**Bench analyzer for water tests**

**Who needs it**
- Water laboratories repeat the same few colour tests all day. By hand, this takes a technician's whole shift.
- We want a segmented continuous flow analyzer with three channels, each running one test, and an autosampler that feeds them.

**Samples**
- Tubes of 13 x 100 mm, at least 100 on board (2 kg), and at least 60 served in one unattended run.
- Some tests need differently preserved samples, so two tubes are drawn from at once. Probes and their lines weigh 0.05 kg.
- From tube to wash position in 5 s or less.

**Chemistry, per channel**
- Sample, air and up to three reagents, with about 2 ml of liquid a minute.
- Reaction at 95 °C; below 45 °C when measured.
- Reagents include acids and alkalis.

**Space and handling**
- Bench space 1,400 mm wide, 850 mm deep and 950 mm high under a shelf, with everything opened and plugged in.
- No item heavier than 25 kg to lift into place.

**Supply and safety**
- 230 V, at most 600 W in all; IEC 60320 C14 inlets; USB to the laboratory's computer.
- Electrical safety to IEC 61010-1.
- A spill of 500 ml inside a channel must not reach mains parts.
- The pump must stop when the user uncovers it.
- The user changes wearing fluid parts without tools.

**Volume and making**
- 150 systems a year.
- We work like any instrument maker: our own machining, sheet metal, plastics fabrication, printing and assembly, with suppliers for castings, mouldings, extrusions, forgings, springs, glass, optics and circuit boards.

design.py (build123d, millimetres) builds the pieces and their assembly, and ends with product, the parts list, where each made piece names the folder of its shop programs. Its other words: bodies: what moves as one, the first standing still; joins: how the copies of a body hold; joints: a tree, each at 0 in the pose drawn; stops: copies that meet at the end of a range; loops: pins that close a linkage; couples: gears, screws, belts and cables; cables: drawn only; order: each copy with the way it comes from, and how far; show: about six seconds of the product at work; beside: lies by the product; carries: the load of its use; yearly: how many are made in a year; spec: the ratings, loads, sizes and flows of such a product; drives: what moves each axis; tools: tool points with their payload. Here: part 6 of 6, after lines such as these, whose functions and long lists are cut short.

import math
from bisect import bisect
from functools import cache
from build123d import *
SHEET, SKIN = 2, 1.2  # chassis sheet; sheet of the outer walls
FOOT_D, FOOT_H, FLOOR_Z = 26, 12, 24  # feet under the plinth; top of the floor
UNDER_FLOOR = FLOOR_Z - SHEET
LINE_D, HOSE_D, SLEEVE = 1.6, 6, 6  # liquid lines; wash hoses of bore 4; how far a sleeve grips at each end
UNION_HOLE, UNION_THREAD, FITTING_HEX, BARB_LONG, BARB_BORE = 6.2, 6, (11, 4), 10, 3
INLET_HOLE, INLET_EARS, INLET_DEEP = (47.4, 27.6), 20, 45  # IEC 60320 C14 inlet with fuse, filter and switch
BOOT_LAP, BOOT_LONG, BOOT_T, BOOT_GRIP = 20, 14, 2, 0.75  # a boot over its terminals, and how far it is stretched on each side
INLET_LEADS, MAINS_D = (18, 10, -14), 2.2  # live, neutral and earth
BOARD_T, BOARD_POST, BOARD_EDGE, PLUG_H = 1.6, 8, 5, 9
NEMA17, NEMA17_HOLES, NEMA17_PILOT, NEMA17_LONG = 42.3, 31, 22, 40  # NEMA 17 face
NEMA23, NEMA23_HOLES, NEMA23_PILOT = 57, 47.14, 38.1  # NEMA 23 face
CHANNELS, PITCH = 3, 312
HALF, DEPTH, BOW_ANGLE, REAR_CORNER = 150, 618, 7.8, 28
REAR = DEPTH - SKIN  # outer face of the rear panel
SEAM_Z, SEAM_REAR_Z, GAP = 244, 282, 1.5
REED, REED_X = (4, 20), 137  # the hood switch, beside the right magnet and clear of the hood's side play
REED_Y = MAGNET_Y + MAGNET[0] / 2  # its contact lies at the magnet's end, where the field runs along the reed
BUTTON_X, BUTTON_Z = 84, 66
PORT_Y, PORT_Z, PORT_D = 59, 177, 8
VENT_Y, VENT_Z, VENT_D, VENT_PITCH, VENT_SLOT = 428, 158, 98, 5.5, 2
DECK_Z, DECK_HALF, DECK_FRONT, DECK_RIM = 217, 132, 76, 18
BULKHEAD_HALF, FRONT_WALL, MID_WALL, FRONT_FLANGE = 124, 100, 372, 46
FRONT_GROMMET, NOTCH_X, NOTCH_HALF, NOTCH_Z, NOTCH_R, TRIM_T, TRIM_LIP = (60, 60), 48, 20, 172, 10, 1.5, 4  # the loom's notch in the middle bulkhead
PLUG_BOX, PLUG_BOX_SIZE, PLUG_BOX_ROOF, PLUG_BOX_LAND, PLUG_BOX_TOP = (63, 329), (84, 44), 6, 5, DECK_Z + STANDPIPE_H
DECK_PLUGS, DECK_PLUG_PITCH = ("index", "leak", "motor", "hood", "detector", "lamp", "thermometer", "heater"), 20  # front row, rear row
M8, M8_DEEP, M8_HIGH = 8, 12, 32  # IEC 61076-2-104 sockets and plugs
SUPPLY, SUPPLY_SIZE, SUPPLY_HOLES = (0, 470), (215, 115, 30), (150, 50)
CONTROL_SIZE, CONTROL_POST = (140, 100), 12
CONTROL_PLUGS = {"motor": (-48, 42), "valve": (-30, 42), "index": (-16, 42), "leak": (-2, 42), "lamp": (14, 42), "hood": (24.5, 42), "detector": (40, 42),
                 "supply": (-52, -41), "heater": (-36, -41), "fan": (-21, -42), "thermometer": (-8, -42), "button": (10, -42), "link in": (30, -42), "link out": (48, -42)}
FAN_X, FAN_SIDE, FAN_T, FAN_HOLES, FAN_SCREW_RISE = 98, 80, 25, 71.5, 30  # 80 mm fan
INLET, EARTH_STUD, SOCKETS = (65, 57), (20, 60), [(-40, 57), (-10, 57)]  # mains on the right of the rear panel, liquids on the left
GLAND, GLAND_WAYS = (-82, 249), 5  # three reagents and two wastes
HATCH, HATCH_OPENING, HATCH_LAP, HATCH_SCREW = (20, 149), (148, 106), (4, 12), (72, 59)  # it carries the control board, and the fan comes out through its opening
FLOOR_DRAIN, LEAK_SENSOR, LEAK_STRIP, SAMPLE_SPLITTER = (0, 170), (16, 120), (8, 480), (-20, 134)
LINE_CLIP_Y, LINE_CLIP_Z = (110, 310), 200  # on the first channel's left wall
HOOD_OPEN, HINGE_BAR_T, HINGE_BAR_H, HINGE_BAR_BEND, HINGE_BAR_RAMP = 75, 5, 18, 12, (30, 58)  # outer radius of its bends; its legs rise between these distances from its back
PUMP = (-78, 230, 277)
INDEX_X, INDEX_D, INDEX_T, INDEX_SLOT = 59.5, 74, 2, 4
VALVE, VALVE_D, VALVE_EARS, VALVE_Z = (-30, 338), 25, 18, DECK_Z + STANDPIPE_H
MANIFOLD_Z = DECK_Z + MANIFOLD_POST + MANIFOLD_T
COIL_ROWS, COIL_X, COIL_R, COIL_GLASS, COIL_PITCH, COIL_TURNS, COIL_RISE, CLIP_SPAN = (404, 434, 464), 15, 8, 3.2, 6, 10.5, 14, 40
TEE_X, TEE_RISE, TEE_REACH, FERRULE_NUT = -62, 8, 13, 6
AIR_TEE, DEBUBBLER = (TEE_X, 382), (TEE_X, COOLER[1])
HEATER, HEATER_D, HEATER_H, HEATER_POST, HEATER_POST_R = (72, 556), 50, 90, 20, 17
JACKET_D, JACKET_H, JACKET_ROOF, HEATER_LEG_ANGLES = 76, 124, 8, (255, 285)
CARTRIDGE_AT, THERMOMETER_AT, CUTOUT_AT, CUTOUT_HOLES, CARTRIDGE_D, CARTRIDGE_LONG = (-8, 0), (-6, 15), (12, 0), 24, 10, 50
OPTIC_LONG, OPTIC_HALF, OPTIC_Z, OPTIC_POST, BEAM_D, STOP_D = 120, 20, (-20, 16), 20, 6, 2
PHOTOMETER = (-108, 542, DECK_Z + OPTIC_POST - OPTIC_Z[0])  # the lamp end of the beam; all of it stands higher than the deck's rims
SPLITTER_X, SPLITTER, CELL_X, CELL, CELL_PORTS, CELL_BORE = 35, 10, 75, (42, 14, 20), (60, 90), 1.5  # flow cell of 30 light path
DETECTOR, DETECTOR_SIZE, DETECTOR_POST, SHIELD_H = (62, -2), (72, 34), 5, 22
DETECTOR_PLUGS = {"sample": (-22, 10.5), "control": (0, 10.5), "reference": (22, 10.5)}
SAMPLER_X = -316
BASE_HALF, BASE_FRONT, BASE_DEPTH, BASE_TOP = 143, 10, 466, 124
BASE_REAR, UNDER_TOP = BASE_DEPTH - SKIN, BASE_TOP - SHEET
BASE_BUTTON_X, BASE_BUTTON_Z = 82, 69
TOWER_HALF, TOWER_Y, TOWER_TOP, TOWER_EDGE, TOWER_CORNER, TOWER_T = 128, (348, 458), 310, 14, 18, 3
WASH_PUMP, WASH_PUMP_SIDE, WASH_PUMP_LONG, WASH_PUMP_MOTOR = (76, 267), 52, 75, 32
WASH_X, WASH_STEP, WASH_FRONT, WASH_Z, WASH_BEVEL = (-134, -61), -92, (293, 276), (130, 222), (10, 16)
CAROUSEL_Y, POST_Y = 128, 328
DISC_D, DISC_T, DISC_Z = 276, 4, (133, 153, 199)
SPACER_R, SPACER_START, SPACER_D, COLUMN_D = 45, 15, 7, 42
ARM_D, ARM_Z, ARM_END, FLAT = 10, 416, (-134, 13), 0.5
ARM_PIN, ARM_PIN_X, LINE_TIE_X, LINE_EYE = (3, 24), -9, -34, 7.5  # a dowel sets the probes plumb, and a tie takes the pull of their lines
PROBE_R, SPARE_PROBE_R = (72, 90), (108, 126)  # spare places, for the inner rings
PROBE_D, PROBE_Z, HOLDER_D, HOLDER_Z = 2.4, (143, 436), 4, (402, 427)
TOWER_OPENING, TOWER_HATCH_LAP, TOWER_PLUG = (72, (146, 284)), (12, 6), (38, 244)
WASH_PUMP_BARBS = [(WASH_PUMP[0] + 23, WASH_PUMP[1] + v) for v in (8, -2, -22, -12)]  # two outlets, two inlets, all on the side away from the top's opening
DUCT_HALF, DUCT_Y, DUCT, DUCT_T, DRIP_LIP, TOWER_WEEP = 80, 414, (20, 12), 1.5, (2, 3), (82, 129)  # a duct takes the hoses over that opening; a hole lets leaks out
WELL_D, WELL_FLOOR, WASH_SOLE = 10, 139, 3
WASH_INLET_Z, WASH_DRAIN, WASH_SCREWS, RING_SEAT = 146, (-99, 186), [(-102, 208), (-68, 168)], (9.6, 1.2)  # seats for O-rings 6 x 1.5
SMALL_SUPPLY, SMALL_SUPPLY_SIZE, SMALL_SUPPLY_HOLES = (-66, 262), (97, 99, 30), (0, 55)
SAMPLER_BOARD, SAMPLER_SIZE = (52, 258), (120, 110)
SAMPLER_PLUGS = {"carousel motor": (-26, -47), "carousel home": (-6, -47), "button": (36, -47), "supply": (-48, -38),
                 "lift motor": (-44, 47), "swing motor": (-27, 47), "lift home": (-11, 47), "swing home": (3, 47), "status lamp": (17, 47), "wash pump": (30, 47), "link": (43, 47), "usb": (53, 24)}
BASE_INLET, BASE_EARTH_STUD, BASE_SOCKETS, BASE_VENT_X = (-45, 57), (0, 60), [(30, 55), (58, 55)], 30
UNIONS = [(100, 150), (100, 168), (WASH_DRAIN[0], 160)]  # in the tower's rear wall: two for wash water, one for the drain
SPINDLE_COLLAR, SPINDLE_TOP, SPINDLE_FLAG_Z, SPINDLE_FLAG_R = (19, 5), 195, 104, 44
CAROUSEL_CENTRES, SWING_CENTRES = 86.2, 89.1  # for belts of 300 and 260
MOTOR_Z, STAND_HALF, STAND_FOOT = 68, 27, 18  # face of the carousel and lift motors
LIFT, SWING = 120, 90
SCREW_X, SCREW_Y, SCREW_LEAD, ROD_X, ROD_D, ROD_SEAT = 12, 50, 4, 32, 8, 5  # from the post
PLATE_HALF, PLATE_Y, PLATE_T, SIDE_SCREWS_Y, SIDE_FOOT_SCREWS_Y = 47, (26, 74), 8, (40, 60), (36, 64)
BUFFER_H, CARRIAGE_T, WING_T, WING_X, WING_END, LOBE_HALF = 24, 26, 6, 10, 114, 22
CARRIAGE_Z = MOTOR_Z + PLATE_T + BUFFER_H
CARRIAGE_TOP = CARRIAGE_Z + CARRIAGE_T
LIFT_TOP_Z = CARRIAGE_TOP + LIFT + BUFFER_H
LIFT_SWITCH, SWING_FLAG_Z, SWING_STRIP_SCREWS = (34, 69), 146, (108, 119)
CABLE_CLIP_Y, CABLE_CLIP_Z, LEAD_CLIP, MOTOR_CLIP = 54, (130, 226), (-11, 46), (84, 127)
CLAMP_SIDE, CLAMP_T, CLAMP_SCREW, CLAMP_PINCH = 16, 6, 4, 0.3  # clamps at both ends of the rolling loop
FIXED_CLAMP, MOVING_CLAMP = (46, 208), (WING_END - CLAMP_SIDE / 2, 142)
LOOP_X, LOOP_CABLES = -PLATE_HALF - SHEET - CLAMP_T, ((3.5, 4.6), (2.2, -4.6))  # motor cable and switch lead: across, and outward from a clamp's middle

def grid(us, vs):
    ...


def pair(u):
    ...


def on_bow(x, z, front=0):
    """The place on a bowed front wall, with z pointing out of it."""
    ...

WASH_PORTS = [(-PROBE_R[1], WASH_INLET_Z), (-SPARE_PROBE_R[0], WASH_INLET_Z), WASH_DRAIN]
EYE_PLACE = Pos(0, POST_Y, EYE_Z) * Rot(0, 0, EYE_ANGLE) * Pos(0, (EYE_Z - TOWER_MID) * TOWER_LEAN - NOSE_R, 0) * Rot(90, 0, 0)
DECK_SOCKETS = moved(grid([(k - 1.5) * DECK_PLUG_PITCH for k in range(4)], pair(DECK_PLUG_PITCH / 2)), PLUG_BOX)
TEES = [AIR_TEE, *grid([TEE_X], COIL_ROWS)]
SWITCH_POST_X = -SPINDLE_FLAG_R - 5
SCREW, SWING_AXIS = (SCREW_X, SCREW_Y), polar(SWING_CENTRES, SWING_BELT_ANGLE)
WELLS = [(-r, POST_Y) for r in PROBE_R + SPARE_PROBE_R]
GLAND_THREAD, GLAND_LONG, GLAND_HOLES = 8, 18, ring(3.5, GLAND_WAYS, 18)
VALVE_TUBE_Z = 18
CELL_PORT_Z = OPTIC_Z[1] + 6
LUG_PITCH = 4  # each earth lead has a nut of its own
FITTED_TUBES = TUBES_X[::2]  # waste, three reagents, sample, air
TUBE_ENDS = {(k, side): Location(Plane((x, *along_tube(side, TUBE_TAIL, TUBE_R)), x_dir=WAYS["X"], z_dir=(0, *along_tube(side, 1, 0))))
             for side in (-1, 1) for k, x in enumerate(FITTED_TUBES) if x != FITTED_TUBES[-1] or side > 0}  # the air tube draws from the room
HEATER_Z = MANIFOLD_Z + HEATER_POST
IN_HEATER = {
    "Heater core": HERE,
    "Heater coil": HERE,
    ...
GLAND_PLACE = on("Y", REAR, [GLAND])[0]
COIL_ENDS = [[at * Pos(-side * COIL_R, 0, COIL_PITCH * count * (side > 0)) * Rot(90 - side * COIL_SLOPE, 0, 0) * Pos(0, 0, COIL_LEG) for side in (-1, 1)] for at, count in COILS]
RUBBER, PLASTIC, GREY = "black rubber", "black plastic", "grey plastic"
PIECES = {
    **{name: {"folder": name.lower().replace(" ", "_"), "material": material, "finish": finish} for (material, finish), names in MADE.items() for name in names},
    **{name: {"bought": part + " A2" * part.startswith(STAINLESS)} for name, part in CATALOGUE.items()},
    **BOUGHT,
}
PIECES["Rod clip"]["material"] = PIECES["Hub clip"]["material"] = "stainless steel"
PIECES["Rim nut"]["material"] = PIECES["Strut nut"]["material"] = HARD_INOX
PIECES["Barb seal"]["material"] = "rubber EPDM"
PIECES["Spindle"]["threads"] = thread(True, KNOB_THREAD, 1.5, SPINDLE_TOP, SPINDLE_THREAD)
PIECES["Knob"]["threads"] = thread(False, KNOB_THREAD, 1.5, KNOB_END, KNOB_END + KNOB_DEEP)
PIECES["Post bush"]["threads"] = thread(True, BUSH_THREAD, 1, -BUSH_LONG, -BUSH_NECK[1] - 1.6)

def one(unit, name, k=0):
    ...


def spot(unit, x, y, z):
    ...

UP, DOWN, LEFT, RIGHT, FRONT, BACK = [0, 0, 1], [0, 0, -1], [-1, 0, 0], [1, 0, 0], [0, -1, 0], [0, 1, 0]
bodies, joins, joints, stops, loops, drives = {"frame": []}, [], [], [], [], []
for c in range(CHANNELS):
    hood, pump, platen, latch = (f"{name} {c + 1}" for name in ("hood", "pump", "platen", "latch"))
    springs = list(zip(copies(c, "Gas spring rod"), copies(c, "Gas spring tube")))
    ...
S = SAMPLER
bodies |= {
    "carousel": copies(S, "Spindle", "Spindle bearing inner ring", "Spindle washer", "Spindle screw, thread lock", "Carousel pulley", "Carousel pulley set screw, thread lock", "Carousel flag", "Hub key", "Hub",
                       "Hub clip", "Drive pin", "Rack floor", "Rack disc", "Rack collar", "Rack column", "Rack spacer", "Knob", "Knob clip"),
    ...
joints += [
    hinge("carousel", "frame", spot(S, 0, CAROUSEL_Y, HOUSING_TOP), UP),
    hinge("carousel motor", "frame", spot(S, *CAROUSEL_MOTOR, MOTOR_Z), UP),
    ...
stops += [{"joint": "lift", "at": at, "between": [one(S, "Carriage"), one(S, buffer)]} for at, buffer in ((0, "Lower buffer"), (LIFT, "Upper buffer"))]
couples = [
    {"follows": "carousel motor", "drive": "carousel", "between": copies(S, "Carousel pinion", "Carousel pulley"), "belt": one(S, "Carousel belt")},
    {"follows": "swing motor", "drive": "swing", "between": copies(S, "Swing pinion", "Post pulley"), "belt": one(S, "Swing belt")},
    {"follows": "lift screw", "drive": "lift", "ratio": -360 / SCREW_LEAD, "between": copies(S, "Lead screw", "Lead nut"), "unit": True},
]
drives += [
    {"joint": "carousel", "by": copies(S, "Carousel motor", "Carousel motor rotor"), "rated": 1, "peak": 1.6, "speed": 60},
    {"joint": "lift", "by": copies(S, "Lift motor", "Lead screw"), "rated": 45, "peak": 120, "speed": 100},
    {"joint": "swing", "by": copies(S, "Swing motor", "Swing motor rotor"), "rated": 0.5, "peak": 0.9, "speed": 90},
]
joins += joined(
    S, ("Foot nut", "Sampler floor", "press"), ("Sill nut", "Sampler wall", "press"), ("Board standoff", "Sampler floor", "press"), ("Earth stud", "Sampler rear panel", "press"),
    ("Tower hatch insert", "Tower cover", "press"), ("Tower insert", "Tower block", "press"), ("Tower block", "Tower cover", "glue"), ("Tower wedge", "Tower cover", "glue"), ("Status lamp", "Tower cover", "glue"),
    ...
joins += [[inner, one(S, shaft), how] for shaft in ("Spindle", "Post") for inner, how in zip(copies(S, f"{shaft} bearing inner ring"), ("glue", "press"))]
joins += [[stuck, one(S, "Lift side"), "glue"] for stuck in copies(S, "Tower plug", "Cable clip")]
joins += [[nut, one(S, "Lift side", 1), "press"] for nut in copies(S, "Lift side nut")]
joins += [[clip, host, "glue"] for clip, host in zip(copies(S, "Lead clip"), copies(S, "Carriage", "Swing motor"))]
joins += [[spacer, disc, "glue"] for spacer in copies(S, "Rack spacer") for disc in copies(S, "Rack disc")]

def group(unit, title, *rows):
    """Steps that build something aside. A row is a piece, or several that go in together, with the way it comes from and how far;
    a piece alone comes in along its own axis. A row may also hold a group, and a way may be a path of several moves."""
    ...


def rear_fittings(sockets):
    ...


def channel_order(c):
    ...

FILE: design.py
def sampler_order():
    def bearing(shaft, k):
        return f"{shaft} bearing inner ring #{k} + {shaft} bearing outer ring #{k}"

    # Each shaft takes its upper bearing first, from a sleeve on the inner ring; a sleeve on the outer ring then presses both into the seat.
    shaft, post = (group(S, f"{name.lower()} with bearing", name, (bearing(name, 1), DOWN, 55)) for name in ("Spindle", "Post"))
    spindle = group(S, "spindle", "Spindle housing", bearing("Spindle", 0), (shaft, UP, 60), "Spindle washer", "Spindle screw, thread lock")
    motor = group(S, "carousel motor", "Motor stand", ("Carousel motor + Carousel motor rotor", DOWN, 80), "Carousel motor screw, thread lock", "Carousel pinion", "Carousel pinion set screw, thread lock")
    switch = group(S, "carousel switch", "Switch post", "Carousel switch nut", "Carousel switch", "Carousel switch screw")
    strip = group(S, "swing switch", "Switch strip", "Swing switch nut", "Swing switch", "Swing switch screw")
    anchor = group(S, "loop strip", "Loop strip", "Loop strip nut")
    side = group(S, "left side", "Lift side #1", "Lift side nut")
    carriage = group(S, "carriage", "Carriage", "Linear bushing", bearing("Post", 0), ("Lift flag", UP, 45), (post, UP, 60), ("Post pulley", DOWN, 30),
                     "Post pulley set screw, thread lock", ("Swing flag", RIGHT, 60), (strip, RIGHT, 40), "Strip screw", ("Swing motor + Swing motor rotor", UP, 50), "Swing motor screw, thread lock",
                     ("Swing pinion", DOWN, 30), "Swing pinion set screw, thread lock", (anchor, LEFT, 20), "Loop strip screw, thread lock", "Lead clip")
    head = group(S, "lift top", "Lift top", "Lift switch", "Lift switch screw", ("Upper buffer", DOWN, 30))
    lift = group(S, "lift", "Lift base", ("Lift motor + Lead screw", DOWN, 220), "Lift motor screw, thread lock", "Guide rod", ("Lower buffer", UP, 210), (carriage, UP, 210),
                 ("Lead nut", UP, 170), "Lead nut screw, thread lock", (head, UP, 45), ("Lift side #0", RIGHT, 30), (side, LEFT, 30), "Lift side screw, thread lock",
                 ("Swing belt", "wound", 0), ("Loop clamp #0", LEFT, 20), ("Loop clamp #1", LEFT, 20), "Loop clamp screw, thread lock", "Cable clip", "Tower plug")
    panel = group(S, "rear panel", "Sampler rear panel", *rear_fittings(["USB socket", "Link socket"]))
    shell = group(S, "wall", "Sampler wall", ("Sill nut", UP, 20), "Button + Button cap", "Button nut")
    bush = group(S, "bush", "Post bush", ("Wiper ring", "wound", 0))
    station = group(S, "wash station", "Wash station", ("Wash sole", DOWN, 20), "Barb seal", "Wash barb")
    sheet = group(S, "top sheet", "Sampler top", ("Coaming", DOWN, 30), "Spill collar", ("Top pillar #1", DOWN, 20), "Top screw #1")
    top = group(S, "top", "Tower cover", ("Tower block", DOWN, 20), "Tower insert", "Tower hatch insert", "Status lamp", (bush, UP, 30), ("Bush washer", DOWN, 200), ("Bush nut", DOWN, 200),
                ("Wash pump", FRONT, 100), (station, FRONT, 90), ("Wash pump screw + Wash station screw", None, 130), "Union", ("Union nut", ((0, -25, 0), (0, 0, -80)), 0),
                ("Hose duct", DOWN, 200), ("Hose clip", "wound", 0), ("Tower wedge #0", LEFT, 20), ("Tower wedge #1", RIGHT, 20), (sheet, DOWN, 40), "Tower screw")
    hub = group(S, "hub", "Hub", "Drive pin")
    handle = group(S, "rack handle", "Rack disc #1", "Knob", ("Knob clip", DOWN, 15))
    rack = group(S, "rack", "Rack floor", "Rack spacer", ("Rack collar", UP, 80), ("Rack disc #0", UP, 60), ("Rack column", UP, 60), (handle, UP, 30))
    arm = group(S, "arm", "Arm block", ("Arm", LEFT, 40), ("Arm pin", DOWN, 30), "Arm lock screw", ("Line tie", LEFT, 110), "Probe holder", ("Probe", UP, 300), ("Probe collar", DOWN, 280))
    return group(S, "unit", "Sampler floor", "Foot nut", "Floor nut", ("Board standoff", DOWN, 20), ("Sampler plinth", DOWN, 20), ("Foot", DOWN, 30), "Sampler supply", "Sampler supply screw", "Sampler board",
                 "Board screw", (spindle, UP, 60), "Housing screw, thread lock", ("Carousel pulley", UP, 150), "Carousel pulley set screw, thread lock", "Carousel flag", (switch, LEFT, 110), "Switch post screw",
                 (motor, UP, 110), "Stand screw, thread lock", ("Carousel belt", "wound", 0), "Top pillar #0", "Pillar screw #0", (lift, UP, 60), "Lift foot screw, thread lock", (panel, BACK, 90), "Panel screw",
                 (shell, UP, 400), "Sill screw", "Wall screw", ("Top seal", "wound", 0), (top, UP, 400), "Top screw #0", "Pillar screw #1", ("Tower hatch", BACK, 30), "Tower hatch screw",
                 ("Hub key", RIGHT, 20), (hub, UP, 100), ("Hub clip", LEFT, 30), (rack, UP, 100), (arm, UP, 300), "Block set screw, thread lock", "Link plug")


order = []
for built in [*map(channel_order, range(CHANNELS)), sampler_order()]:
    order += [*built, {"put": [f"@{built[-1]['group']}"], **({"from": UP, "travel": 450} if order else {})}]


# ---------------------------------------------------------------- cables and tubing
def run(unit, d, finish, *corners):
    """A cable from corner to corner, bent at four diameters. A corner that rides on a moving body names it, and may then give its own radius."""
    spots, riders = [Vector(spot(unit, *c[:3])) for c in corners], [(*c, "frame")[3] for c in corners]
    ways = [(b - a).normalized() for a, b in zip(spots, spots[1:])]
    through = [(riders[0], spots[0], ways[0])]
    for k, (before, after) in enumerate(zip(ways, ways[1:]), 1):
        room = min((spots[k] - spots[k + side]).length * (0.48 if 0 < k + side < len(ways) else 0.9) for side in (-1, 1))
        turn = math.tan(math.radians(before.get_angle(after)) / 2)
        leg = corners[k][4] * turn if len(corners[k]) > 4 else min(max(4 * d * turn, d), room)
        through += [(riders[k], spots[k] - before * leg, before), (riders[k], spots[k] + after * leg, after)]
    through.append((riders[-1], spots[-1], ways[-1]))
    return {"d": d, "finish": finish, "through": [[body, [round(v, 2) for v in at], [round(v, 3) for v in way]] for body, at, way in through]}


def twin(unit, *corners):
    """Two leads side by side, red and black."""
    half = Vector(0.55, 0.55, 0.55)
    first, last = ((Vector(a) - Vector(b)).normalized() for a, b in (corners[:2], corners[-2:]))
    apart = [half - first * half.dot(first), *(half for _ in corners[2:]), half - last * half.dot(last)]
    return [run(unit, 1.3, colour, *(tuple(Vector(c) + by * side) for c, by in zip(corners, apart))) for colour, side in ((RED, -1), (PLASTIC, 1))]


def control_plug(name, pin=0):
    """The last corners of a cable to the control board. A slack loop lets the hatch be drawn out and plugged in the open."""
    k, (u, v) = list(CONTROL_PLUGS).index(name), CONTROL_PLUGS[name]
    x, y, z = HATCH[0] + u + pin, REAR + SKIN - CONTROL_POST - BOARD_T - PLUG_H, HATCH[1] + v
    return (-100 + 2 * k, 480, z - 20 + 2 * k + pin), (x, y - 30, z), (x, y, z)

def detector_plug(name, lane):
    x, y = PHOTOMETER[0] + DETECTOR[0] - DETECTOR_PLUGS[name][0], PHOTOMETER[1] + OPTIC_HALF + DETECTOR_POST + BOARD_T + 2.5
    return (x, y, lane), (x, y, PHOTOMETER[2] + DETECTOR[1] + DETECTOR_SIZE[1] / 2)


def sampler_plug(name, lane, pin=0):
    x, y = SAMPLER_BOARD[0] + SAMPLER_PLUGS[name][0] + pin, SAMPLER_BOARD[1] + SAMPLER_PLUGS[name][1]
    return (x, y, lane), (x, y, UNDER_FLOOR + BOARD_POST + BOARD_T + PLUG_H)


def through_wall(at, front, rear):
    return (at[0], front, at[1]), (at[0], rear, at[1])


def behind(place, deep, lead):
    """The first two corners of a cable that leaves a part along its axis, inward."""
    return [tuple((place * Pos(0, 0, -by)).position) for by in (deep, deep + lead)]


def ahead(place, reach=SLEEVE, lead=10):
    """The first two corners of a line that leaves a part along its axis, outward."""
    return behind(place, -reach, -lead)


def mains(unit, rear, inlet, stud, strip, terminals, size):
    """Live and neutral from the inlet's fuse and switch, out through its boot, to the supply's strip; earth goes to its stud first."""
    (x, z), y, lug, way = inlet, rear - INLET_DEEP, (stud[0], rear - SHEET - 1.8, stud[1] - 14), math.copysign(1, strip - inlet[0])
    second, low = (lug[0], lug[1] - LUG_PITCH, lug[2]), FLOOR_Z + 8
    live, neutral, earth = (((x + u * way, y, z), (x + u * way, y - BOOT_LONG - 10, z)) for u in INLET_LEADS)
    ends = [((strip, at, z + 8), (strip, at, FLOOR_Z + size[2] - 12)) for at in terminals]
    return [run(unit, MAINS_D, "brown plastic", *live, *ends[0]),
            run(unit, MAINS_D, "blue plastic", *neutral, *ends[1]),
            run(unit, MAINS_D, EARTH, *earth, (*earth[1][:2], low), (lug[0], y + 10, low), (*lug[:2], low), lug),
            run(unit, MAINS_D, EARTH, second, (*second[:2], low + 3), (x + 24 * way, y - 16, low + 3), (x + 30 * way, y - 36, z + 3), *ends[2])]


def channel_wires(c):
    lanes = dict(zip(("valve", *DECK_PLUGS[:4], "button", *DECK_PLUGS[4:]), grid([NOTCH_X + 7 * k for k in range(-2, 3)], (NOTCH_Z + 8, NOTCH_Z + 15))))
    sockets = dict(zip(DECK_PLUGS, DECK_SOCKETS))

    def to_plug(name, pin=0):
        """The last corners of a lead above the deck: into its plug from the front or the rear."""
        (x, y), top = sockets[name], PLUG_BOX_TOP + M8_HIGH
        return (x + pin, y + math.copysign(28, y - PLUG_BOX[1]), top + 20), (x + pin, y, top + 20), (x + pin, y, top)

    def to_board(name, front=MID_WALL - 8, pin=0):
        """Through the bulkhead's notch, and back to the control board."""
        return *through_wall((lanes[name][0] + pin, lanes[name][1]), front, MID_WALL + 30), *control_plug(name, 2 * pin)

    def loom(name, pin=0):
        """From a socket's leads, which are tied under the deck before it goes in."""
        x, y = sockets[name]
        return (x + pin, y, PLUG_BOX_TOP - M8_DEEP), (x + pin, y, lanes[name][1]), *to_board(name, pin=pin)

    def from_rear(name, k, y, pin=0):
        """Along the deck's right rim."""
        x, z = (119.5, 123, 126.5)[k % 3], DECK_Z + 6 + 4 * (k // 3)
        return (x, y, z), (x, 366, z), *to_plug(name, pin)

    def from_heater(name, k, spot, u, pin=0):
        """Out through the jacket's roof, and down behind it, inside the right gas spring."""
        x, y, high = hx + u, hy + (k - 2) * 2.2, HEATER_Z + JACKET_H + 8
        down = [(108, y + 22, high), (108, y + 22, 256), (121, y + 22, 242)]
        return spot, (x, y, HEATER_Z + JACKET_H - JACKET_ROOF - 2), (x, y, high), *down, *from_rear(name, k, y + 22, pin)

    (hx, hy), top, (ox, oy, oz) = HEATER, HEATER_Z + HEATER_H, PHOTOMETER
    strip, tabs, cartridge = SUPPLY[0] + SUPPLY_SIZE[0] / 2 - 7, [hx + CUTOUT_AT[0] + u for u in pair(4)], hx + CARTRIDGE_AT[0]
    probe, index, reed = (hx + THERMOMETER_AT[0], hy + THERMOMETER_AT[1]), PUMP[0] + INDEX_X + 4, REED_Y + REED[1] / 2
    return [
        *mains(c, REAR, INLET, EARTH_STUD, strip, (516, 507, 498), SUPPLY_SIZE),
        *(run(c, 2.4, colour, (strip, y, FLOOR_Z + SUPPLY_SIZE[2] - 12), (strip, y, 72), *control_plug("supply", pin)) for colour, y, pin in ((RED, 442, -2), (PLASTIC, 430, 2))),
        *(run(c, d, colour, *loom(name, pin)) for name, d, colour, pin in (("motor", 4, RUBBER, 0), ("index", 2.2, GREY, 0), ("leak", 2.2, GREY, 0), ("detector", 3.5, GREY, 0),
                                                                           ("heater", 2, RED, -1), ("heater", 2, PLASTIC, 1))),
        *(lead for name in ("hood", "lamp", "thermometer") for lead in twin(c, *loom(name))),
        run(c, 4, RUBBER, (103, PUMP[1] + NEMA23 / 2, 274), (103, 276, 274), *to_plug("motor")),
        run(c, 2.2, GREY, (index, PUMP[1] + 3.2, 239), (index, 280, 239), *to_plug("index")),
        *twin(c, (*VALVE, VALVE_Z - 38), (*VALVE, lanes["valve"][1]), *to_board("valve")),
        run(c, 2.2, GREY, (LEAK_SENSOR[0] + 8, LEAK_SENSOR[1], 221), (100, LEAK_SENSOR[1], 221), (100, 284, 221), *to_plug("leak")),
        *twin(c, (REED_X, reed, SEAM_Z + 2), (REED_X, reed + 8, SEAM_Z + 2), (122, reed + 16, SEAM_Z + 2), (122, reed + 28, 226), (122, 280, 226), *to_plug("hood")),
        *twin(c, (ox - 1, oy, oz), (ox - 12, oy, oz), (ox - 12, 597, oz + 10), (20, 597, oz + 10), (20, 607, 240), *from_rear("lamp", 4, 607)),
        run(c, 3.5, GREY, *detector_plug("control", 290)[::-1], (10, 586, 284), (24, 606, 246), (119.5, 606, 246), *from_rear("detector", 0, 584)),
        run(c, 1.8, RUBBER, (ox + OPTIC_LONG + 3, oy, oz), (ox + OPTIC_LONG + 12, oy, oz), (ox + OPTIC_LONG + 12, 566, 284), *detector_plug("sample", 284)),
        run(c, 1.8, RUBBER, (ox + SPLITTER_X, oy - OPTIC_HALF - 3, oz), (ox + SPLITTER_X, 511, oz), (ox + SPLITTER_X, 511, 284), *detector_plug("reference", 284)),
        run(c, 2, RED, *from_heater("heater", 1, (tabs[1], hy, top + 18), 2, -1)),
        run(c, 2, RED, (tabs[0], hy, top + 18), (tabs[0] - 3, hy + 5, top + 23), (cartridge + 1.2, hy, top + 20), (cartridge + 1.2, hy, top + 5)),
        run(c, 2, PLASTIC, *from_heater("heater", 2, (cartridge - 1.2, hy, top + 5), -2.5, 1)),
        *twin(c, *from_heater("thermometer", 3, (*probe, top + 12), 0)),
        run(c, 3.5, GREY, *behind(on_bow(BUTTON_X, BUTTON_Z), 32, 16), *through_wall(FRONT_GROMMET, 80, 130), *to_board("button", 310)),
        *twin(c, (FAN_X + 12, VENT_Y, VENT_Z - FAN_SIDE / 2), (FAN_X + 12, VENT_Y, 104), *control_plug("fan")),
        *(run(c, 3.5, GREY, (x, REAR - 14, z), (x, 570, z), *control_plug(name)) for (x, z), name in zip(SOCKETS, ("link in", "link out"))),
    ]


def line(unit, *corners):
    return run(unit, LINE_D, "clear", *corners)


def pump_end(k, side):
    """In the way of the flow: into a pump tube at the front (-1), out of it at the rear (1)."""
    return ahead(Pos(PUMP) * TUBE_ENDS[k, side])[::side]


def tee_end(at, side, z=MANIFOLD_Z):
    """From the left (-1) into a tee, or out to the right (1)."""
    return [(at[0] + side * reach, at[1], z + TEE_RISE) for reach in (TEE_REACH + 10, TEE_REACH)][::-side]


def branch(at, lane, z=MANIFOLD_Z):
    return (*at, lane), (*at, z + TEE_RISE + TEE_REACH)


def channel_tubing(c):
    """Sample, air (in silicone, for the pinch valve), three reagents each with its coil, heater, cooling coil, debubbler, flow cell, waste.
    The lines to reagent bottles and waste run on unbroken through the gland."""
    def coil_end(k, side, lead=14):
        return ahead(COIL_ENDS[k][side > 0], lead=lead)[::side]

    def to_pump(k):
        return (LANES[k], 143, low), (PUMP[0] + FITTED_TUBES[k], 143, 241), *pump_end(k, -1)

    def gland(k):
        """From outside to inside."""
        return [tuple((GLAND_PLACE * Pos(*GLAND_HOLES[k], by)).position) for by in (GLAND_LONG, -GLAND_THREAD - 15)]

    legs = [ahead(Pos(*HEATER, HEATER_Z) * at) for at in IN_HEATER["Heater sleeve"]]
    cell = [[(PHOTOMETER[0] + x, PHOTOMETER[1], z) for z in (lane, PHOTOMETER[2] + CELL_PORT_Z)] for x, lane in zip(CELL_PORTS, (294, 302))]
    valve_z, first, low, tee_z = VALVE_Z + VALVE_TUBE_Z, TEES[1], DECK_Z + 4.5, MANIFOLD_Z + TEE_RISE
    return [
        line(c, *pump_end(4, 1), (TEE_X - TEE_REACH - 10, 350, tee_z), *tee_end(AIR_TEE, -1)),
        run(c, LINE_D, "#efe3b8 rubber", *pump_end(5, 1), (VALVE[0], 314, valve_z), (VALVE[0], 360, valve_z), *branch(AIR_TEE, 274)),
        line(c, *tee_end(AIR_TEE, 1), *((TEE_X + side * (TEE_REACH + 10), (AIR_TEE[1] + first[1]) / 2, tee_z) for side in (1, -1)), *tee_end(first, -1)),
        *(line(c, *gland(k + 1), (LANES[k], 590, low), *to_pump(k)) for k in (1, 2, 3)),
        *(line(c, *pump_end(k, 1), (PUMP[0] + FITTED_TUBES[k], 330, 246), (PUMP[0] + FITTED_TUBES[k], 368, lane), (PUMP[0] + FITTED_TUBES[k], at[1] - 14, lane), *branch(at, lane))
          for k, at, lane in zip((3, 2, 1), TEES[1:], (280, 290, 296))),
        *(line(c, *tee_end(at, 1), (TEE_X + TEE_REACH + 12, at[1] - COIL_R, 283), *coil_end(k, -1)) for k, at in enumerate(TEES[1:])),
        *(line(c, *coil_end(k, 1, 20), (TEE_X - TEE_REACH - 10, at[1] - 12, 272), *tee_end(at, -1)) for k, at in enumerate(TEES[2:])),
        line(c, *coil_end(2, 1, 30), (legs[0][1][0], 504, legs[0][1][2]), *legs[0][::-1]),
        line(c, *legs[1], (98, 504, legs[1][1][2]), *coil_end(3, 1, 30)[::-1]),
        line(c, *coil_end(3, -1)[::-1], (TEE_X + TEE_REACH + 10, DEBUBBLER[1], 280), *tee_end(DEBUBBLER, 1)[::-1]),
        line(c, *tee_end(DEBUBBLER, -1)[::-1], (TEE_X - TEE_REACH - 10, 500, cell[0][0][2]), *cell[0]),
        line(c, *branch(DEBUBBLER, 310)[::-1], (GLAND[0], 590, 310), *gland(1)[::-1]),
        line(c, *cell[1][::-1], (LANES[0], 515, cell[1][0][2]), (LANES[0], 515, low), *to_pump(0)),
        line(c, *pump_end(0, 1), (WASTE_LANE, 322, 236), (WASTE_LANE, 345, low), (WASTE_LANE, 590, low), *gland(0)[::-1]),
    ]


def sample_lines():
    """One probe feeds the first two channels through a splitter, and the other the third. From the tie on the arm their lines hang in a loop beside the tower,
    behind the rack, and run along the first channel's wall to its port."""
    def from_probe(k):
        x, z, way = SAMPLER_X, ARM_Z + beside[k], POST_Y - LINE_EYE
        on_arm = [(-PROBE_R[k], POST_Y, PROBE_Z[1]), (-PROBE_R[k], POST_Y, PROBE_Z[1] + 12 + 3 * k), (-58, way, z + 20), (LINE_TIE_X - 14, way, z), (LINE_TIE_X + 10, way, z), (-10, way - 12, z), (24, way - 12, z)]
        loop, wall = x + BASE_HALF + 4 + 2 * beside[k], -HALF - 3.5
        return [*((x + u, v, w, "swing") for u, v, w in on_arm), (loop, 400, 340), (loop, 400, 150), (loop, 360, 150), (wall, 340, LINE_CLIP_Z + beside[k]),
                (wall, 90, LINE_CLIP_Z + beside[k]), (-HALF - 10, *port[k]), (-132, *port[k])]

    def up(c):
        return (c * PITCH - 132, PORT_Y + 6, 241), (c * PITCH + PUMP[0] + FITTED_TUBES[4], 112, 241), *((c * PITCH + x, y, z) for x, y, z in pump_end(4, -1))

    beside = pair(0.85)
    port = [(PORT_Y + by, PORT_Z) for by in beside]
    return [line(0, *from_probe(0), (-132, PORT_Y + 6, 241), (-100, 104, 241), *tee_end(SAMPLE_SPLITTER, -1, DECK_Z)),
            line(0, *branch(SAMPLE_SPLITTER, 252, DECK_Z)[::-1], (PUMP[0] + FITTED_TUBES[4], SAMPLE_SPLITTER[1], 252), *pump_end(4, -1)),
            line(0, *tee_end(SAMPLE_SPLITTER, 1, DECK_Z), (30, 100, 241), (120, 96, 241), (132, PORT_Y + 6, 241), (132, *port[0]), (PITCH - 132, *port[0]), *up(1)),
            line(0, *from_probe(1)[:-1], (2 * PITCH - 132, *port[1]), *up(2))]


def sampler_wires():
    strip, screw, motor = SMALL_SUPPLY[0] - SMALL_SUPPLY_SIZE[0] / 2 + 7, POST_Y + SCREW_Y, POST_Y + SWING_AXIS[1]
    socket, (x, z), low = NEMA17 / 2 + 5, WASH_PUMP, MOTOR_Z - NEMA17_LONG + 5
    high = CARRIAGE_Z + WING_T + NEMA17_LONG - 5
    clip_x, clip_y, home = PLATE_HALF + SHEET + 3.5, POST_Y + CABLE_CLIP_Y, (LIFT_SWITCH[0] + 4, LIFT_TOP_Z - 5)

    lane, flank, ends = CARRIAGE_TOP + 3.5, SWING_AXIS[0] - NEMA17 / 2 - 3.5, [POST_Y + MOVING_CLAMP[0] + out for _, out in LOOP_CABLES]

    def loop(k, crest, beside):
        """Highly flexible cable. It hangs in a U between the two clamps and rolls up by half the stroke.
        Its fixed end goes over the lift, and down through two clips on the other side."""
        fixed, over = POST_Y + FIXED_CLAMP[0] - LOOP_CABLES[k][1], LIFT_TOP_Z + PLATE_T + 12
        r = (ends[k] - fixed) / 2 - 0.1
        bottom = MOVING_CLAMP[1] - CLAMP_SIDE / 2 - 4 - r
        return ((LOOP_X, ends[k], crest, "lift"), (LOOP_X, ends[k], MOVING_CLAMP[1], "lift"), (LOOP_X, ends[k], bottom, "frame", r), (LOOP_X, fixed, bottom, "frame", r),
                (LOOP_X, fixed, over), (clip_x, clip_y + beside - 4, over), (clip_x, clip_y + beside, 244), (clip_x, clip_y + beside, 104))

    def tower_plug(pin, end, lead=14):
        """Its upper half (1) comes away with the tower."""
        return [(clip_x + 0.5, POST_Y + TOWER_PLUG[0] + pin, TOWER_PLUG[1] + end * (12 + by)) for by in (lead, 0)][::end]

    (link_x, link_z), (usb_x, usb_z) = BASE_SOCKETS[::-1]
    return [
        *mains(S, BASE_REAR, BASE_INLET, BASE_EARTH_STUD, strip, (298, 289, 280), SMALL_SUPPLY_SIZE),
        *(run(S, 2.2, colour, (strip, y, FLOOR_Z + SMALL_SUPPLY_SIZE[2] - 12), (strip, y, 64), *sampler_plug("supply", 64, pin)) for colour, y, pin in ((RED, 228, -2), (PLASTIC, 240, 2))),
        run(S, 3.5, RUBBER, (CAROUSEL_CENTRES - socket, CAROUSEL_Y, low), (44, CAROUSEL_Y, low), (44, 160, 42), (26, 184, 60), *sampler_plug("carousel motor", 60)),
        run(S, 2.2, GREY, (SWITCH_POST_X + 5, CAROUSEL_Y + 3.2, SPINDLE_FLAG_Z - 4), (SWITCH_POST_X + 5, 160, SPINDLE_FLAG_Z - 4), *sampler_plug("carousel home", 72)),
        run(S, 3.5, GREY, *behind(on_bow(BASE_BUTTON_X, BASE_BUTTON_Z, BASE_FRONT), 32, 16), (124, 88, 60), (124, 200, 60), *sampler_plug("button", 60)),
        run(S, 3.5, RUBBER, (SCREW_X, screw - socket, low), (SCREW_X, 336, low), (SCREW_X, 334, 62), *sampler_plug("lift motor", 62)),
        run(S, 2.2, GREY, (home[0], POST_Y + LIFT_SWITCH[1] + 3.2, home[1]), (home[0], 412, home[1]), (clip_x + 6, 408, 256), (clip_x, clip_y + 0.4, 244), (clip_x, clip_y + 0.4, 104),
            (72, 340, 54), *sampler_plug("lift home", 54)),
        run(S, LOOP_CABLES[0][0], RUBBER, (SWING_AXIS[0] - socket, motor, high, "lift"), (LOOP_X, motor, high, "lift"), (LOOP_X, motor, high + 25, "lift"), *loop(0, high + 25, -3),
            (56, 346, 84), *sampler_plug("swing motor", 74)),
        run(S, LOOP_CABLES[1][0], GREY, (LOBE_HALF - 5, POST_Y + 3.2, high, "lift"), (LOBE_HALF - 5, POST_Y + 18, high, "lift"), (LEAD_CLIP[0], POST_Y + 28, lane, "lift"),
            (LEAD_CLIP[0], screw + 12, lane, "lift"), (flank, screw + 12, lane, "lift"), (flank, ends[1], lane, "lift"), (flank, ends[1], high + 19, "lift"), *loop(1, high + 19, 3),
            (62, 346, 72), *sampler_plug("swing home", 62)),
        *twin(S, *behind(EYE_PLACE, 12, 8), (24, 346, 292), (40, 360, 292), *tower_plug(-3, 1, 34)),
        *twin(S, (x, TOWER_Y[0] + 50, z), (x, 408, z), (clip_x + 5, 408, z), (clip_x + 5, 378, z), *tower_plug(3, 1, 11)),
        *(lead for name, pin, lane in (("status lamp", -3, 66), ("wash pump", 3, 72))
          for lead in twin(S, *tower_plug(pin, -1), (clip_x + 0.5, POST_Y + TOWER_PLUG[0] + pin, 104), *sampler_plug(name, lane))),
        run(S, 3.5, GREY, (link_x, BASE_REAR - 14, link_z), (link_x, 430, link_z), (80, 404, 62), (80, 350, 62), *sampler_plug("link", 62)),
        run(S, 3.5, RUBBER, (usb_x, BASE_REAR - 14, usb_z), (usb_x, 428, usb_z), (86, 404, 44), (86, 360, 44), (105, 326, 60), *sampler_plug("usb", 60)),
    ]


def sampler_tubing():
    """Wash water from two unions through the pump to the wells, and the basin's drain. Every joint is clipped and lies outside the coaming; hoses cross it only in the duct."""
    def hose(*corners):
        return run(S, HOSE_D, "clear", *corners)

    front, rear, lines = TOWER_Y[0] + FITTING_HEX[1], TOWER_Y[1] - UNION_THREAD, []
    for k, ((ux, uz), (ix, iz), (ox, oz), (wx, wz)) in enumerate(zip(UNIONS, WASH_PUMP_BARBS[2:], WASH_PUMP_BARBS, WASH_PORTS)):
        feed, cross, high = 398 + 18 * k, DUCT_Y + pair(4)[k], TOWER_TOP - TOWER_T - DUCT[1] / 2
        lines += [hose((ux, rear, uz), (ux, feed, uz), (ix, feed, iz), (ix, front, iz)),
                  hose((ox, front, oz), (ox, cross - 30, oz), (ox, cross, high), (-104 - 10 * k, cross, high), (wx, cross, wz), (wx, front, wz))]
    (ux, uz), (wx, wz) = UNIONS[2], WASH_DRAIN
    return [*lines, hose((wx, front, wz), (wx, front + 30, wz), (ux, rear - 30, uz), (ux, rear, uz))]


def link_cables():
    """RS-485 runs from the sampler to the first channel, and on from each channel to the next."""
    (x_in, z), (x_out, _), tip, lane = *SOCKETS, REAR + 32, REAR + 62
    x, low = SAMPLER_X + BASE_SOCKETS[1][0], BASE_SOCKETS[1][1]
    return [run(0, 5, RUBBER, (x, BASE_REAR + 32, low), (x, 540, low), (x, 600, 3), (x, lane, 3), (-140, lane, 3), (x_in, lane, z), (x_in, tip, z)),
            *(run(c, 5, RUBBER, (x_out, tip, z), (x_out, lane, z), ((x_out + x_in + PITCH) / 2, lane, 16), (x_in + PITCH, lane, z), (x_in + PITCH, tip, z)) for c in range(CHANNELS - 1))]


RED, EARTH, LANES, WASTE_LANE = "red plastic", "green plastic", (-86, -78, -70, -62), -112
# Rails of a channel: 230 V, 1 A from the fused and switched inlet; 24 V, 8.3 A from its supply; 5 V, 1 A from the control board.
#   Pump motor, 1.5 A: DRV8825 module, 4 cores.          Heater, 3.3 A: MOSFET, through the cut-out, 2 leads.
#   Air valve, 0.17 A, and fan, 0.08 A: a MOSFET and diode each, 2 cores.      Lamp, 20 mA: MOSFET, 2 cores.
#   Index switch and leak sensor: 5 V inputs, 3 cores.    Thermometer: amplifier and analogue input, 2 cores.
#   Button: 4 cores with its ring. Hood switch: 2 cores. Their contacts in series enable the motor driver, so the pump stops when the button is let out or the hood is lifted.
#   Motor, index, leak, hood, detector, lamp, thermometer and heater each pass a plug on the deck's plug box; the heater's is rated 4 A.
#   Link in and out: RS-485. The computer shows the readings, the bath's temperature and the alarms.
# Rails of the sampler: 230 V, 0.4 A from its inlet; 24 V, 3.1 A from its supply; 5 V, 1 A from the sampler board.
#   Carousel, lift and swing motors, 1.5 A each: a DRV8825 module and 4 cores each. The screw's friction and the motor's detent hold the lift without a brake.
#   Three home switches: 5 V inputs, 3 cores each.        Wash pump, 0.25 A: MOSFET and diode, 2 cores.      Status lamp, 10 mA: MOSFET, 2 cores. Both pass the tower plug.
#   Button: enables the three drivers.                    USB to the computer; RS-485 to the channels.
# Plugs on the boards (JST): two are alike only where their pins are. Supply VH 2, heater NV 2, motors XH 4, valve, fan and wash pump XH 2, switches and leak sensor XH 3,
#   detector XH 6, lamps PH 2, hood switch PH 3, button PH 4, USB PH 5, thermometer XA 2, RS-485 XA 4.
# Earth runs from each inlet to its stud. The other sheets are bonded to the rear panel through their screws and clinch nuts, whose seats are masked from the powder coat.
# The user lays the hoses from the unions and the drain pipes to the wash bottle and to waste.
# Wires that run together are tied in looms, but drawn singly
cables = [*(cable for c in range(CHANNELS) for cable in channel_wires(c) + channel_tubing(c)), *sampler_wires(), *sampler_tubing(), *sample_lines(), *link_cables()]

product = {
    "name": "Continuous flow analyzer with carousel autosampler",
    "yearly": 150,
    "pieces": PIECES,
    "bodies": bodies,
    "joins": joins,
    "joints": joints,
    "stops": stops,
    "loops": loops,
    "couples": couples,
    "drives": drives,
    "tools": [{"on": one(S, "Probe", 1), "at": spot(S, -PROBE_R[1], POST_Y, PROBE_Z[0]), "payload_kg": 0.05},
              {"on": one(S, "Rack floor"), "at": spot(S, 0, CAROUSEL_Y + COLUMN_D / 2, DISC_Z[0] + DISC_T), "payload_kg": 2}],
    "cables": cables,
    "order": order,
    "show": [
        {"move": {"lift": LIFT, "pump 1": 60, "pump 2": 60, "pump 3": 60}, "seconds": 1.2},
        {"move": {"swing": SWING, "carousel": 60, "pump 1": 120, "pump 2": 120, "pump 3": 120}, "seconds": 1.1},
        {"move": {"lift": 0, "pump 1": 180, "pump 2": 180, "pump 3": 180}, "seconds": 1.2},
        {"move": {"lift": LIFT, "hood 3": HOOD_OPEN, "pump 1": 240, "pump 2": 240}, "seconds": 1.3},
        {"move": {"swing": 0, "carousel": 120, "pump 1": 300, "pump 2": 300}, "seconds": 1},
        {"move": {"lift": 0, "hood 3": 0, "pump 1": 360, "pump 2": 360}, "seconds": 1.2},
    ],
    "beside": [one(c, "Floor") for c in range(1, CHANNELS)] + [one(S, "Sampler floor")],
    "carries": [{"on": [one(S, "Rack floor")], "newtons": 20}],
    "spec": {"grams": 75000, "volts": 230, "watts": 600,
             "hot": {one(c, name): degrees for c in range(CHANNELS) for name, degrees in (("Cartridge heater", 105), ("Heater core", 95), ("Heater coil", 95))},
             "flows": [{"of": "water", "bar": 0.1, "in": spot(S, WASH_PORTS[(k + 1) % 2][0], TOWER_Y[0] + 11, WASH_INLET_Z), "out": spot(S, x - WELL_D / 3, y, WASH_Z[1] - 1), "bore": 2}
                       for k, (x, y) in enumerate(WELLS)]},
}
